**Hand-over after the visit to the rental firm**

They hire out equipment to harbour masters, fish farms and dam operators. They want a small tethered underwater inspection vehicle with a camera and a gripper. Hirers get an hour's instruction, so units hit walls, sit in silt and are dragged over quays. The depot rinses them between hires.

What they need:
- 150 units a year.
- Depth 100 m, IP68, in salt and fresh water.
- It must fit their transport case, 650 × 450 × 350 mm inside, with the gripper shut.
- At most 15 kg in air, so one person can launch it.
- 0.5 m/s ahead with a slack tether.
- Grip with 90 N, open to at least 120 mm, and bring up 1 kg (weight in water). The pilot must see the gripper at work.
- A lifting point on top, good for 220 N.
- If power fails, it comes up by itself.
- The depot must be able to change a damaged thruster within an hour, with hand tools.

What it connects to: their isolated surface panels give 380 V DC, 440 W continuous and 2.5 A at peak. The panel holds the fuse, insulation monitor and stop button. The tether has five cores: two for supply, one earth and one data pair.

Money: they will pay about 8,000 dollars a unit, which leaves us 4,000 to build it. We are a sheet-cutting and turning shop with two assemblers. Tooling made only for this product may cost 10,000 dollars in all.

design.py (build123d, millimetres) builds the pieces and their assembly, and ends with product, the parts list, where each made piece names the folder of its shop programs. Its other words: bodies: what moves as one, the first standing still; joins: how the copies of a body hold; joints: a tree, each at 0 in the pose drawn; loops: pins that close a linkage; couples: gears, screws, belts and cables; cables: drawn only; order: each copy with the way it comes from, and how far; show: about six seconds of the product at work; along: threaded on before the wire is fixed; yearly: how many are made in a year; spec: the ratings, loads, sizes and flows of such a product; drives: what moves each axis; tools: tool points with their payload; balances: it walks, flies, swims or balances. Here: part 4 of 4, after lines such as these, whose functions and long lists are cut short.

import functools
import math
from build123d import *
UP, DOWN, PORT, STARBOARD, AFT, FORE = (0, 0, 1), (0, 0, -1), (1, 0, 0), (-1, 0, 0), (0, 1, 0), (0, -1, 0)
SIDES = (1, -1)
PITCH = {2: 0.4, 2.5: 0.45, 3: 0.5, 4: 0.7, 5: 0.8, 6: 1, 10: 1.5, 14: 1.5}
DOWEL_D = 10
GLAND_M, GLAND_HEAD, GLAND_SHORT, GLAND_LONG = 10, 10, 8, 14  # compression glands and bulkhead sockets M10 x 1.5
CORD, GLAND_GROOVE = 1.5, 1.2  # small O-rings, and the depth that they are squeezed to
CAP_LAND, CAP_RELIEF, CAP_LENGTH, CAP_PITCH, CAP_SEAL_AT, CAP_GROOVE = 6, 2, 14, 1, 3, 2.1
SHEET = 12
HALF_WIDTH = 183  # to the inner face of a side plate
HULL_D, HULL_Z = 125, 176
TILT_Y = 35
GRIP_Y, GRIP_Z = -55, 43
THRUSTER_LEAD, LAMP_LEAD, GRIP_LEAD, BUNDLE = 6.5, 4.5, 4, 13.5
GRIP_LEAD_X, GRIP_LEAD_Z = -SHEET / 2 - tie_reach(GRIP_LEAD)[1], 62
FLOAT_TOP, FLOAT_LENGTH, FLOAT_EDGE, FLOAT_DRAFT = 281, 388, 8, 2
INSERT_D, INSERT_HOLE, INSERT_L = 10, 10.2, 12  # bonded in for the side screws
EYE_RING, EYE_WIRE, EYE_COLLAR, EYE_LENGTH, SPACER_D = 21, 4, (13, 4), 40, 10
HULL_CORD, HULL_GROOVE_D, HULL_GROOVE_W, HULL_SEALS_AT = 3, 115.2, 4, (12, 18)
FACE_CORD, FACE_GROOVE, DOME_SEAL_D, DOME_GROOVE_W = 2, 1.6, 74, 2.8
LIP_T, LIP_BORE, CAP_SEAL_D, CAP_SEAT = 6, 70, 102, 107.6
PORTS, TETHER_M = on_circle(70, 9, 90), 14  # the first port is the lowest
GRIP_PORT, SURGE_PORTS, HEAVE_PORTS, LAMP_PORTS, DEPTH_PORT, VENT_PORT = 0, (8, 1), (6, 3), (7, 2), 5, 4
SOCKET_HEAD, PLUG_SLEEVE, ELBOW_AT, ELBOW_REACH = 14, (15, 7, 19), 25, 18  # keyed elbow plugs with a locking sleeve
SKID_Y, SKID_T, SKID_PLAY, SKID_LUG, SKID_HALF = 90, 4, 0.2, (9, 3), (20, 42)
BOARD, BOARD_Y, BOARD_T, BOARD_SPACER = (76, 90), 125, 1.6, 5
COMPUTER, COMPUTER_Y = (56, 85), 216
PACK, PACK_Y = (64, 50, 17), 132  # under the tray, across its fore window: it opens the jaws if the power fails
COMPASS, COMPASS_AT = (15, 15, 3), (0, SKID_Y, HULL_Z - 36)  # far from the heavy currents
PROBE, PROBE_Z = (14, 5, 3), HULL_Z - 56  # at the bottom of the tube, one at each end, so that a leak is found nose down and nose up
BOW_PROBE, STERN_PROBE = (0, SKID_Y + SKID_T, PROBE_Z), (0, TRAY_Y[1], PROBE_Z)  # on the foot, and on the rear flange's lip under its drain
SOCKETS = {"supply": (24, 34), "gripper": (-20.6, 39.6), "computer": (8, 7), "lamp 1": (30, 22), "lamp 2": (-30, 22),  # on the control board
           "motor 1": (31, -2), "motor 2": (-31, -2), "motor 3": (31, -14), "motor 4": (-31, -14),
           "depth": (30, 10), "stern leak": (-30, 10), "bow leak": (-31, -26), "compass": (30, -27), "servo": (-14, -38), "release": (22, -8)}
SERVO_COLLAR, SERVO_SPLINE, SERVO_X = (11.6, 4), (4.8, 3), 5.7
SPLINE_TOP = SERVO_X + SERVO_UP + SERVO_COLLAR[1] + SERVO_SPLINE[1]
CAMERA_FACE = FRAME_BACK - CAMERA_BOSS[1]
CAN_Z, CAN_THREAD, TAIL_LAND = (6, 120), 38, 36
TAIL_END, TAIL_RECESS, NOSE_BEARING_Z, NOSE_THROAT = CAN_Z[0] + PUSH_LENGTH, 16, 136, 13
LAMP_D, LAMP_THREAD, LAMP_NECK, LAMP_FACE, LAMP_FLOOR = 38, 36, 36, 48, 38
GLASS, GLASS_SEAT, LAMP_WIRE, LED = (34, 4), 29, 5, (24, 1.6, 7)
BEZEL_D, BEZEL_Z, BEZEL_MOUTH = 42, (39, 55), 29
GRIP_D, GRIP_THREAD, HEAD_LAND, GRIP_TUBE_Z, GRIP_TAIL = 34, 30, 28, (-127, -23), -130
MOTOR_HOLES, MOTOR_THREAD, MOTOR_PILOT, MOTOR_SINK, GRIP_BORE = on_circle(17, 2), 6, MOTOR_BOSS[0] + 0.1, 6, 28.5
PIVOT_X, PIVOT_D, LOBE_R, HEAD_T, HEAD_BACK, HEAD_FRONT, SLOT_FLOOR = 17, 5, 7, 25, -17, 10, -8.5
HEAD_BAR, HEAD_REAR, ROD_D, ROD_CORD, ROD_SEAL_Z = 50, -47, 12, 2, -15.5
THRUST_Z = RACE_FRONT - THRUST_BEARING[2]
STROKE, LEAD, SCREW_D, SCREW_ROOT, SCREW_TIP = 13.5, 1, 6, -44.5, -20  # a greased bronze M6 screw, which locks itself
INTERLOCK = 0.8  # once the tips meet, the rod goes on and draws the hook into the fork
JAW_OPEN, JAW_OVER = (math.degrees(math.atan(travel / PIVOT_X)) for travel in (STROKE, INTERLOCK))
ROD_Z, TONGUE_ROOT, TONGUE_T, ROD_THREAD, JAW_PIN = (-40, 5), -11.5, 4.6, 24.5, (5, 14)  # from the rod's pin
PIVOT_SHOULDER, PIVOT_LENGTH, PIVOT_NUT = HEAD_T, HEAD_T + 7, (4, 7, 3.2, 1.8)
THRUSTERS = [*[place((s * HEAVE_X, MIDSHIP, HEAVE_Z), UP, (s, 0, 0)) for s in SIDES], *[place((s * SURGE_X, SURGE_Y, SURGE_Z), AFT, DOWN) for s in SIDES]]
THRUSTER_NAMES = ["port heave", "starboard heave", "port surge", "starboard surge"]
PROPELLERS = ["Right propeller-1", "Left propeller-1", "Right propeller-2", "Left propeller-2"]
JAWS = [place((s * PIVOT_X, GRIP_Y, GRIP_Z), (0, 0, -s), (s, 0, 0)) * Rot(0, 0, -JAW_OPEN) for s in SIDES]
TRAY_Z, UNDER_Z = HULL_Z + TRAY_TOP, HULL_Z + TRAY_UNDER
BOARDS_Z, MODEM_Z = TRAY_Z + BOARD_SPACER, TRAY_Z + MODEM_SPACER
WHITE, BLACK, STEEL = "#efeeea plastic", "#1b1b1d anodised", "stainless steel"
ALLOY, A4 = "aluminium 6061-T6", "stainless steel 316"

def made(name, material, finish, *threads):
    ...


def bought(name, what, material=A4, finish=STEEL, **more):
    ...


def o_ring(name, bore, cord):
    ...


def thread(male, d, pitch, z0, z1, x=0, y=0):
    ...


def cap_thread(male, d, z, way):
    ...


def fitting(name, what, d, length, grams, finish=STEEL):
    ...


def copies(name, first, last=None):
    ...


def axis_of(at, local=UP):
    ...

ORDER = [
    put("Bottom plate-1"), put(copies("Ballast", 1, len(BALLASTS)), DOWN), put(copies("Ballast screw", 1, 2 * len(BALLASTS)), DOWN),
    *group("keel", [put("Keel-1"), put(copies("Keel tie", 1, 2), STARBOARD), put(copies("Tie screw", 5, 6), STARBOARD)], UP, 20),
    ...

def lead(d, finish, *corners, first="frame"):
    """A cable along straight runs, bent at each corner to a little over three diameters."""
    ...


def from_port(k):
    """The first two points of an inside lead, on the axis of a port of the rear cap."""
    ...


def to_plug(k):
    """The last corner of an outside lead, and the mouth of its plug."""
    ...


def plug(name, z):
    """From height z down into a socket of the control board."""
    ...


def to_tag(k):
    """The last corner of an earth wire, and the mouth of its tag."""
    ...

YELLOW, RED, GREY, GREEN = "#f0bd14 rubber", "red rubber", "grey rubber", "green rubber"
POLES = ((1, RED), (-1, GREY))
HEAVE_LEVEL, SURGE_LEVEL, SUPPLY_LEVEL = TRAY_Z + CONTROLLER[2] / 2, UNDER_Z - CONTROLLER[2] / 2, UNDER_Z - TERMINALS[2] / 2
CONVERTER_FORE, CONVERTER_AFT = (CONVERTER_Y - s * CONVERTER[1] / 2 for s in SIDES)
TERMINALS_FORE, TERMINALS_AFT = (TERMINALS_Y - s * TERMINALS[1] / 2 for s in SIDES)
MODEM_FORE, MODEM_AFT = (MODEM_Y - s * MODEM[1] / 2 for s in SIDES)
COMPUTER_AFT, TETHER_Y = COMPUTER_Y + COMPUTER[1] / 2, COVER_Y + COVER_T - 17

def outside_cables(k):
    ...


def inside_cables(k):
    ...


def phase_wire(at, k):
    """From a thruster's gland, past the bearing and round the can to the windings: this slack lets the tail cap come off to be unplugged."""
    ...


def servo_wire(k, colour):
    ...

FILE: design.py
# Rails
#  380 V, 2.5 A  from the surface panel (isolated; fuse, insulation monitor, master switch, stop button and its contactor, which cuts every drive
#                but the release, which still opens the jaws under water)
#                through the tether connector to the converter. At peak it gives 1.8 A, and 100 m of 2 x 1 mm2 drop 6 V.
#                The tether's earth goes to screws of its own on the rear cap and the tray, and on through the housing's screws to flanges,
#                tube and dome ring, which are tested to 0.1 ohm after each closing. The modem has a pair of its own
#   12 V, 62 A   from the converter to the terminal block, and through its fuses to the four motor controllers (15 A each, so a fouled or
#                flooded thruster drops out alone), the control board (7.5 A) and the modem (1 A). All loads take 55 A at peak,
#                and 35 A for long, which a cap on the throttle brings down to 34 A
#    5 V,  3 A   from the control board's regulator to its processor, the computer, the servo and the sensors
# Loads
#   thrusters    7 A each, 12 A peak: a 30 A sensorless controller each, three phases in a 6.5 mm lead, pulses from the control board
#   gripper      1.5 A, limited to 3.5 A: H-bridge on the control board, whose shunt tells the processor of a stall; 4 mm lead
#   release      if the 12 V fails or is stopped, the capacitor pack feeds the control board alone, behind diodes. The processor puts out the lamps,
#                and opens the jaws where the depth sensor reads over 0.5 m. The board charges the pack with 0.5 A
#   lamps        0.8 A each: a 1.5 A fuse and a switch each on the control board, so a shorted lamp or lead drops out alone; 4.5 mm leads
#   tilt servo   0.8 A at stall, from the control board; camera: USB lead to the computer; computer to modem: Ethernet
#   sensors      depth and attitude on the control board's I2C bus; the leak probes at bow and stern share an input
# Each outside lead has a keyed plug at the rear cap. The small plugs inside are left out, and a bundle is one lead
CABLES = [
    *[cable for k in (0, 1) for cable in outside_cables(k) + inside_cables(k)], *[phase_wire(at, k) for at in THRUSTERS for k in range(3)],
    lead(GRIP_LEAD, YELLOW, (0, GRIP_Y - GRIP_TAIL + GLAND_HEAD, GRIP_Z), (0, 98, GRIP_Z), (GRIP_LEAD_X, 138, GRIP_LEAD_Z), (GRIP_LEAD_X, 335, GRIP_LEAD_Z),
         *to_plug(GRIP_PORT)),
    *[lead(1, colour, (t, GRIP_Y - GRIP_TAIL - GLAND_SHORT, GRIP_Z), (t, 63.8, GRIP_Z), (t * 8.7, 63.8, GRIP_Z)) for t, colour in POLES],
    lead(2, RED, *from_port(GRIP_PORT), (0, 336, 144), (0, 327, 144), (0, 315, 136), (-14, 250, 136), (-14, 176, 136), (-42, 176, 156), (-42, 176, 195),
         *plug("gripper", 195)),
    lead(3.5, RED, (0, TETHER_Y, HULL_Z - 4), (0, 340, HULL_Z - 4), (0, 326, SUPPLY_LEVEL), (0, CONVERTER_AFT, SUPPLY_LEVEL)),
    lead(1.7, GREEN, (3, TETHER_Y, HULL_Z), (3, 341, HULL_Z), *to_tag(0)),
    lead(1.7, GREEN, (4.5, TETHER_Y, HULL_Z - 3), (4.5, 339, HULL_Z - 3), (11.5, 339, 157), *to_tag(1)),
    lead(2, GREY, (0, TETHER_Y, HULL_Z + 4), (0, 336, HULL_Z + 4), (0, 324, MODEM_Z + 6), (0, MODEM_AFT, MODEM_Z + 6)),
    *[lead(5.5, colour, (6 * t, CONVERTER_FORE, SUPPLY_LEVEL), (6 * t, TERMINALS_AFT, SUPPLY_LEVEL)) for t, colour in POLES],
    lead(3, RED, (22, TERMINALS_FORE, SUPPLY_LEVEL), (22, 182, SUPPLY_LEVEL), (42, 182, SUPPLY_LEVEL), (42, 182, 184), (38, 172, 197), *plug("supply", 197)),
    lead(1.5, RED, (-22, TERMINALS_FORE, SUPPLY_LEVEL), (-22, 186, SUPPLY_LEVEL), (-41, 186, SUPPLY_LEVEL), (-41, 186, 184), (-41, 255, 184),
         (-20, 258, MODEM_Z + 1), (-20, MODEM_FORE, MODEM_Z + 1)),
    lead(2.5, RED, (-24.5, COMPUTER_Y - 20, BOARDS_Z + BOARD_T + 8), (-24.5, COMPUTER_Y - 20, 198), *plug("computer", 198)),
    lead(3, GREY, (-17, COMPUTER_AFT, 184), (-17, 336, 184), (-17, 336, MODEM_Z + 8), (-17, MODEM_AFT, MODEM_Z + 8)),
    lead(1.5, GREY, *from_port(DEPTH_PORT), (12, 336, 205), (12, 326, 205), (12, 316, 210), (12, 200, 210), *plug("depth", 210)),
    lead(1.5, GREY, (0, SKID_Y - COMPASS[2], COMPASS_AT[2]), (0, 79, COMPASS_AT[2]), (44, 79, 156), (44, 79, 186), (44, BOARD_Y + SOCKETS["compass"][1], 186),
         *plug("compass", 186)),
    lead(2, RED, *[(x, BOARD_Y + SOCKETS["release"][1], z) for x, z in (
        (PACK[0] / 2, UNDER_Z - PACK[2] / 2), (44, UNDER_Z - PACK[2] / 2), (44, 186))], *plug("release", 186)),
    lead(1.2, GREY, (0, BOW_PROBE[1] + PROBE[2], PROBE_Z), (0, 103, PROBE_Z), (-42, 99, 150), (-42, 99, 186), *plug("bow leak", 186)),
    lead(1.2, GREY, (0, STERN_PROBE[1] - PROBE[2], PROBE_Z), (0, 315, PROBE_Z), (-19, 250, 129), (-19, 150, 129), (-42, 135, 152), (-42, 135, 186),
         *plug("stern leak", 186)),
    *[servo_wire(k, colour) for k, colour in ((-1, GREY), (0, RED), (1, YELLOW))],
    lead(1.5, GREY, (-13, TILT_Y - CAMERA_FACE + BOARD_T, HULL_Z + 3), (-13, TILT_Y - 11, HULL_Z + 3), (-19, TILT_Y, HULL_Z + 3), (-19, 55, HULL_Z + 3),
         (-5, 90, 205), (19, 200, 205), (19, 322, 205), (19, 322, 184), (19, COMPUTER_AFT, 184), first="camera")]

MOTOR = "frameless brushless motor 36 x 40, 12 V, 0.22 N m, 2700 rpm"
GEAR_MOTOR = "spur gear motor 25D x 50, 20:1, 12 V, 500 rpm, 0.18 N m, stall 0.73 N m at 5 A"
SERVO_NAME = "hobby servo micro 13 g, metal gears, 0.18 N m"
CLAMP = "worm-drive hose clamp 40-60 x 9, W5, in a rubber sleeve"
BEDS = [*copies("Heave bracket", 1, 2), *copies("Surge stand", 1, 2)]
SCREW_TURN = 360 * (STROKE + INTERLOCK) / LEAD
GRIP_REACH = 75  # from the pivots to where the jaws hold their work with 90 N: 0.5 N m at the current limit pulls the rod with 930 N
SPIN = {name: 1800 * hand for name, hand in zip(THRUSTER_NAMES, (1, -1, 1, -1))}

product = {
    "name": "Underwater inspection ROV with gripper",

    "yearly": 150,
    "pieces": {name: entry for one in [
        *[made(name, "HDPE", WHITE) for name in ("Side plate", "Bottom plate", "Deck", "Keel", "Saddle", "Surge stand", "Heave bracket")],
        made("Lifting bar", ALLOY, "aluminium"), made("Ballast", A4, STEEL),
        # The float is rigid closed-cell polyurethane of 0.24 g/cm3 with a dense skin, which bears 100 m and weighs 0.35 kg more than plain foam
        made("Float", "foam", "#f6cb1c paint"),
        *[made(name, ALLOY, BLACK) for name in ("Housing tube", "Front flange", "Rear flange", "Rear cap", "Dome ring", "Hook jaw", "Fork jaw", "Arch")],
        made("Tray", ALLOY, "aluminium"), made("Control board", "FR4", "green plastic"),
        made("Servo mount", "PA12", "black plastic"), made("Camera cradle", "PA12", "white plastic"),
        made("Motor can", ALLOY, BLACK, cap_thread(False, CAN_THREAD, CAN_Z[1], -1)), made("Tail cap", ALLOY, BLACK),
        made("Thruster nose", ALLOY, BLACK, cap_thread(True, CAN_THREAD, CAN_Z[1], -1)),
        made("Propeller shaft", A4, "chrome"), made("Duct", "acetal (POM)", "#1b1b1d plastic"), made("Duct spider", "PBT-GF30", "#1b1b1d plastic"),
        made("Right propeller", "PA12", "#b9b9b4 plastic"), made("Left propeller", "PA12", "#b9b9b4 plastic"),
        made("Lamp body", ALLOY, BLACK, thread(True, LAMP_THREAD, CAP_PITCH, LAMP_NECK + 2, LAMP_FACE - GLAND_GROOVE)),
        made("Lamp bezel", ALLOY, BLACK, thread(False, LAMP_THREAD, CAP_PITCH, BEZEL_Z[0], LAMP_FACE)),
        made("Gripper body", ALLOY, BLACK, cap_thread(False, GRIP_THREAD, GRIP_TUBE_Z[0], 1)),
        made("Gripper plug", ALLOY, BLACK, cap_thread(True, GRIP_THREAD, GRIP_TUBE_Z[0], 1)),
        made("Gripper head", ALLOY, BLACK),
        made("Lead screw", "phosphor bronze", "bronze", thread(True, SCREW_D, LEAD, SCREW_ROOT, SCREW_TIP)),
        made("Push rod", A4, STEEL, thread(False, SCREW_D, LEAD, ROD_Z[0], ROD_Z[0] + ROD_THREAD)),
        made("Gripper strap", "aluminium 5052-H32", BLACK), made("Tray foot", "PA12", "black plastic"), made("Trim weight", A4, STEEL),
        # Dry screws into metal are put in with a thread locker that is safe on acrylic. Wet ones get an insulating paste that keeps the stainless
        # steel off the aluminium, but those that carry the housing's earth a conductive one. Screws into plastics are held by the plastic
        *[bought(f"{name} screw", f"ISO7380 M5x{length}") for name, length in (
            ("Side", 30), ("Float", 20), ("Keel", 30), ("Bar", 20), ("Strap", 14), ("Gripper", 18), ("Tie", 12))],
        *[bought(f"{name} screw", f"button-head screw ISO 7380 M5 x {length} with nylon locking patch DIN 267-28, stainless A4", grams=grams,
                 threads=[thread(True, 5, PITCH[5], 0, -length)]) for name, length, grams in (("Bracket", 25, 4.5), ("Foot", 30, 5.2), ("Arch", 45, 7.3))],
        bought("Tube screw", "ISO7380 M3x6", finish="blackened steel"), bought("Trim screw", "ISO10642 M5x16"),
        *[bought(f"{name} screw", f"ISO4762 M3x{length}") for name, length in (
            ("Cap", 10), ("Tray", 12), ("Board", 10), ("Modem", 30), ("Unit", 8), ("Mount", 8), ("Spider", 8), ("Motor", 8), ("Key", 5), ("Earth", 5))],
        *[bought(f"{name} screw", "ISO10642 M3x6", finish="blackened steel") for name in ("Tail", "Head")], bought("Ballast screw", "ISO10642 M5x20"),
        *[bought(f"{name} washer", "large washer ISO7093 M5, 15 x 1, stainless A4", grams=1.2) for name in ("Arch", "Foot")],
        bought("Ring screw", "ISO4762 M3x10", finish="blackened steel"), bought("Computer screw", "ISO4762 M2.5x10"), bought("Lamp screw", "ISO7380 M4x20"),
        bought("Duct screw", "TAPPING 2.2x9.5"), bought("Servo screw", "TAPPING 2x8"), bought("Camera screw", "TAPPING 2.2x6.5", finish="blackened steel"),
        bought("Hub screw", "ISO7045 M2x6"), bought("Can peg", "ISO2338 4x10"), bought("Drive pin", "ISO2338 2x12"),
        bought("Propeller nut", "ISO7040 M5"), bought("Pivot nut", "ISO10511 M4"), bought("Port nut", "ISO4035 M10"), bought("Tether nut", "ISO4035 M14x1.5"),
        bought("Jaw pin", "centre-grooved pin 5 x 14, ISO 8742, stainless", grams=2.1),
        bought("Pivot screw", "button-head shoulder screw 5 x 25, M4, stainless A4", grams=5.3,
               threads=[thread(True, 4, PITCH[4], -PIVOT_SHOULDER, -PIVOT_LENGTH)]),
        bought("Cross dowel", "cross dowel barrel nut M5, 10 x 12, slotted, stainless A4", grams=6,
               threads=[{"male": False, "d": 5, "pitch": PITCH[5], "from": [-DOWEL_D / 2, 0, 0], "to": [DOWEL_D / 2, 0, 0]}]),
        bought("Float insert", "bond-in threaded insert M5, 10 x 12, stainless A4", grams=5.5, threads=[thread(False, 5, PITCH[5], 0, INSERT_L)]),
        bought("Lifting eye", "small eye bolt M6 x 40, stainless A4", grams=16, threads=[thread(True, 6, PITCH[6], 0, -EYE_LENGTH)]),
        bought("Eye spacer", "round spacer M6 x 32, bore 6.4, outside 10, stainless A4", grams=12),
        bought("Board spacer", "round spacer M3 x 5, bore 3.2, outside 6, nylon", "PA6", "white plastic", grams=0.1),
        bought("Computer spacer", "round spacer M2.5 x 5, bore 2.7, outside 5, nylon", "PA6", "white plastic", grams=0.1),
        bought("Modem spacer", "round spacer M3 x 25, bore 3.2, outside 6, nylon", "PA6", "white plastic", grams=0.6),
        *[bought(name, f"screw-mount cable tie 4.8 x {length}, eye M5, UV-proof nylon", "PA66", "black plastic", grams=grams)
          for name, length, grams in (("Cable tie", 200, 1.5), ("Keel tie", 100, 1))],
        bought("Clamp band", CLAMP, "rubber EPDM round a stainless strip 0.6", "black rubber", grams=9, flexible=True), bought("Clamp worm", CLAMP, grams=8),
        *[bought(f"Bearing {ring} ring", "BEARING 607", "stainless bearing steel 440C", STEEL) for ring in ("inner", "outer")],
        *[bought(f"Thrust {race} race", "thrust ball bearing F6-14M, 6 x 14 x 5", "bearing steel", "steel", grams=grams)
          for race, grams in (("shaft", 2.2), ("housing", 1.3))],
        bought("Thrust washer", "shim ring 8 x 14 x 0.5, steel, DIN 988", "steel strip, cold rolled", "steel", grams=0.4),
        bought("Disc spring", "disc spring DIN 2093 B, 16 x 8.2 x 0.6, 410 N", "spring steel 51CrV4", "blackened steel", grams=0.7, flexible=True),
        bought("Grip spring", "disc spring DIN 2093 A, 16 x 8.2 x 0.9, 1010 N", "spring steel 51CrV4", "blackened steel", grams=1.05, flexible=True),
        bought("Spring shim", "shim ring 10 x 16 x 0.2, steel, DIN 988", "steel strip, cold rolled", "steel", grams=0.2),
        o_ring("Flange seal", 115, HULL_CORD), o_ring("Dome seal", DOME_SEAL_D, FACE_CORD), o_ring("Cap seal", CAP_SEAL_D, FACE_CORD),
        o_ring("Port seal", GLAND_M, CORD), o_ring("Gland seal", GLAND_M, CORD), o_ring("Tether seal", TETHER_M, CORD), o_ring("Can seal", 36.5, CORD),
        o_ring("Glass seal", GLASS_SEAT, CORD), o_ring("Gripper seal", 28.5, CORD), o_ring("Rod seal", 11.5, ROD_CORD),
        o_ring("Tail seal", 32.5, CORD), o_ring("Head seal", 24.5, CORD),
        bought("Shaft seal", "rotary pressure shaft seal 6 x 16 x 7, FKM, 15 bar", "rubber FKM", "black rubber", grams=2.7),
        *[fitting(name, f"cable penetrator M10 x 8 with compression seal for {d:g} mm cable, 30 bar", GLAND_M, GLAND_SHORT, 4)
          for name, d in (("Gland", THRUSTER_LEAD), ("Lamp gland", LAMP_LEAD), ("Gripper gland", GRIP_LEAD))],
        bought("Penetrator", "underwater bulkhead socket M10 x 14, 3 poles, keyed, 15 A, 30 bar", "aluminium, anodised", BLACK, grams=8,
               threads=[thread(True, GLAND_M, PITCH[GLAND_M], 0, -GLAND_LONG), thread(True, GLAND_M + 1, 1, PLUG_SLEEVE[1], SOCKET_HEAD)]),
        bought("Lead plug", "underwater elbow plug with locking sleeve, moulded on its lead, 3 poles, keyed, 15 A, 30 bar", "polyurethane and acetal",
               "black plastic", grams=7, threads=[thread(False, GLAND_M + 1, 1, PLUG_SLEEVE[1], SOCKET_HEAD)]),
        fitting("Depth sensor", "depth and temperature sensor M10, 30 bar, I2C, 5 V", GLAND_M, GLAND_LONG, 8, "red paint"),
        fitting("Vent", "vent and relief valve M10 with plug, 30 bar", GLAND_M, GLAND_LONG, 9, BLACK),
        fitting("Tether connector", "underwater bulkhead connector M14, 5 poles, 600 V 5 A, 30 bar", TETHER_M, 17, 35, BLACK),
        bought("Dome", "acrylic dome port 74 mm with rim, 15 bar", "acrylic", "clear", grams=47),
        bought("Lamp glass", "toughened glass disc 34 x 4", "glass", "clear", grams=9),
        bought("LED module", "LED module 12 V 10 W, 1000 lm, with lenses, driver and thermal fold-back", "aluminium", "#303034 plastic", grams=5),
        bought("Stator", MOTOR, "laminated steel and copper", "copper", grams=175), bought("Rotor", MOTOR, "neodymium magnets on steel", "nickel", grams=52),
        bought("Gear motor", GEAR_MOTOR, "steel and zinc", "steel", grams=83,
               threads=[thread(False, 3, PITCH[3], 0, -MOTOR_THREAD, x, y) for x, y in MOTOR_HOLES]),
        bought("Gear motor shaft", GEAR_MOTOR, "steel C45", "steel", grams=2),
        bought("Servo case", SERVO_NAME, "pa6, glass-filled", "black plastic", grams=12.7),
        bought("Servo output", SERVO_NAME, "brass", "brass", grams=0.7, threads=[thread(False, 2, PITCH[2], SPLINE_TOP - SERVO_X, SPLINE_TOP - SERVO_X - 4)]),
        bought("Servo horn", "servo horn, one arm 15 long, 21 teeth", "acetal (POM)", "white plastic", grams=0.4),
        bought("Camera", "USB board camera 32 x 32, 1080p, M12 lens, 5 V 1 W", "FR4 and glass", "black plastic", grams=12),
        bought("Computer", "single-board computer 85 x 56 with heat sink, 5 V 5 W", "FR4", "green plastic", grams=50),
        bought("Modem", "two-wire Ethernet modem board 64 x 46, 12 V 2 W", "FR4", "blue plastic", grams=30),
        bought("Converter", "half-brick DC-DC bus converter 380 V to 12 V, 62 A, 96 %, isolated, with filter and covered terminals, short-circuit proof",
               "aluminium", "aluminium", grams=150),
        bought("Terminal block", "fused terminal block, 6 ways with minus bar, 80 A, blade fuses 4 x 15 A, 7.5 A, 1 A", "PA6", "black plastic", grams=60),
        bought("Earth tag", "crimp ring terminal M3, bare, 0.5-1.5 mm2", "copper, tinned", "tin", grams=0.4),
        bought("Motor controller", "brushless speed controller 12 V 30 A, reversing", "FR4", "blue plastic", grams=14),
        bought("Attitude sensor", "attitude and heading sensor module, I2C, 5 V", "FR4", "blue plastic", grams=2),
        bought("Leak probe", "leak probe, self-adhesive", "FR4", "white plastic", grams=1),
        bought("Desiccant", "silica gel sachet 5 g, self-adhesive", "paper", "white plastic", grams=5),
        bought("Capacitor pack", "supercapacitor pack 16 V 4.2 F, 6 cells of 25 F with balancing, in a sleeve", "aluminium", "black plastic", grams=50),
    ] for name, entry in one.items()},
    "bodies": {
        "frame": ["Bottom plate-1"],
        **{f"{name} propeller": [f"Propeller shaft-{k}", f"Rotor-{k}", f"Drive pin-{k}", PROPELLERS[k - 1], f"Propeller nut-{k}",
                                 *copies("Bearing inner ring", 2 * k - 1, 2 * k)] for k, name in enumerate(THRUSTER_NAMES, 1)},
        "camera": ["Camera cradle-1", "Camera-1", "Servo output-1", "Servo horn-1", "Hub screw-1", *copies("Camera screw", 1, 4)],
        "lead screw": ["Lead screw-1", "Gear motor shaft-1", "Thrust shaft race-1"],
        "rod": ["Push rod-1", "Jaw pin-1"], "port jaw": ["Hook jaw-1"], "starboard jaw": ["Fork jaw-1"]},
    "joins": [
        *[join for k in range(1, 5) for join in (
            [f"Stator-{k}", f"Motor can-{k}", "glue"], [f"Rotor-{k}", f"Propeller shaft-{k}", "glue"],
            *[[seal, f"Thruster nose-{k}", "press"] for seal in copies("Shaft seal", 2 * k - 1, 2 * k)],
            [f"Can peg-{k}", BEDS[k - 1], "press"],
            [f"Bearing outer ring-{2 * k}", f"Thruster nose-{k}", "press"],
            [f"Motor controller-{k}", "Tray-1", "glue"],  # on an adhesive thermal pad
            # The journals are ground to k5, a few thousandths tight in the inner rings, and are drawn at their nominal size
            *[[ring, f"Propeller shaft-{k}", "press"] for ring in copies("Bearing inner ring", 2 * k - 1, 2 * k)],
            *[[clamp, held, "clamp"] for clamp in copies("Clamp band", 2 * k - 1, 2 * k) for held in (f"Motor can-{k}", BEDS[k - 1])])],
        *[[insert, "Float-1", "glue"] for insert in copies("Float insert", 1, 12)],
        *[[f"LED module-{k}", f"Lamp body-{k}", "glue"] for k in (1, 2)], *[[f"Arch-{k}", "Housing tube-1", "clamp"] for k in (1, 2)],
        *[[name, "Tray foot-1", "glue"] for name in ("Desiccant-1", "Attitude sensor-1", "Leak probe-1")], ["Leak probe-2", "Rear flange-1", "glue"],
        ["Capacitor pack-1", "Tray-1", "glue"],
        ["Jaw pin-1", "Push rod-1", "press"],  # the pin's three ridges are what is tight in the drilled hole; they are left out
        ["Gripper strap-1", "Gripper body-1", "clamp"]],
    "joints": [
        *[{"name": name, "type": "hinge", "on": "frame", "moves": f"{name} propeller", "at": list((at * Pos(0, 0, NOSE_BEARING_Z)).position),
           "axis": list(axis_of(at))}
          for name, at in zip(THRUSTER_NAMES, THRUSTERS)],
        {"name": "tilt", "type": "hinge", "on": "frame", "moves": "camera", "at": [SPLINE_TOP - 4, TILT_Y, HULL_Z], "axis": list(STARBOARD),
         "range": [-90, 90]},
        {"name": "grip", "type": "hinge", "on": "frame", "moves": "lead screw", "at": [0, GRIP_Y - THRUST_Z, GRIP_Z], "axis": list(FORE),
         "range": [0, SCREW_TURN]},
        {"name": "rod", "type": "slide", "on": "frame", "moves": "rod", "at": [0, GRIP_Y - ROD_SEAL_Z, GRIP_Z], "axis": list(FORE),
         "range": [-STROKE - INTERLOCK, 0]},
        *[{"name": name, "type": "hinge", "on": "frame", "moves": name, "at": [s * PIVOT_X, GRIP_Y, GRIP_Z], "axis": [0, 0, -s],
           "range": [0, JAW_OPEN + JAW_OVER]}
          for name, s in zip(("port jaw", "starboard jaw"), SIDES)]],
    "couples": [{"follows": "rod", "drive": "grip", "ratio": -LEAD / 360, "between": ["Push rod-1", "Lead screw-1"]}],
    "loops": [{"between": [name, "rod"], "type": "slot", "at": [0, GRIP_Y - STROKE, GRIP_Z], "axis": list(UP), "along": list(axis_of(at, PORT))}
              for name, at in zip(("port jaw", "starboard jaw"), JAWS)],
    "drives": [
        *[{"joint": name, "by": [f"Stator-{k}", f"Rotor-{k}"], "rated": 0.22, "peak": 0.37, "speed": 2700 * 6} for k, name in enumerate(THRUSTER_NAMES, 1)],
        {"joint": "tilt", "by": ["Servo case-1", "Servo output-1"], "rated": 0.06, "peak": 0.18, "speed": 600},
        {"joint": "grip", "by": ["Gear motor-1", "Gear motor shaft-1"], "rated": 0.18, "peak": 0.5, "speed": 500 * 6}],
    # It rights itself with 5.2 N m times the sine of its tilt. 1 kg in the jaws takes the nose 27 degrees down, and 0.3 kg 10 degrees.
    "tools": [{"on": "Gripper head-1", "at": [0, GRIP_Y - GRIP_REACH, GRIP_Z], "payload_kg": 1}],
    "balances": True,
    "cables": CABLES,
    "order": ORDER,
    "show": [
        {"light": True, "seconds": 0.4},
        {"move": {name: -SPIN[name] for name in THRUSTER_NAMES[:2]} | {"tilt": 45}, "seconds": 1.2},
        {"move": {name: SPIN[name] for name in THRUSTER_NAMES[2:]} | {"tilt": -50}, "seconds": 1.4},
        {"move": {"grip": SCREW_TURN}, "seconds": 1.8, "steady": True},
        {"move": dict.fromkeys([*THRUSTER_NAMES, "tilt"], 0), "seconds": 1.2},
        {"move": {"grip": 0}, "seconds": 1.8, "steady": True}],
    "spec": {
        "grams": 12000,
        "size": [2 * (HALF_WIDTH + SHEET) + 5.5, None, FLOAT_TOP + 1 + EYE_RING], "volts": 380, "watts": 440, "ip": 68,
        "loads": [{"on": "Lifting eye-1", "newtons": 220, "way": list(UP)}],
        "work": [{"drive": "grip", "by": "motor", "out": "port jaw", "travel": round(JAW_OPEN), "newtons": 90 * GRIP_REACH, "rated": 500}]},
}
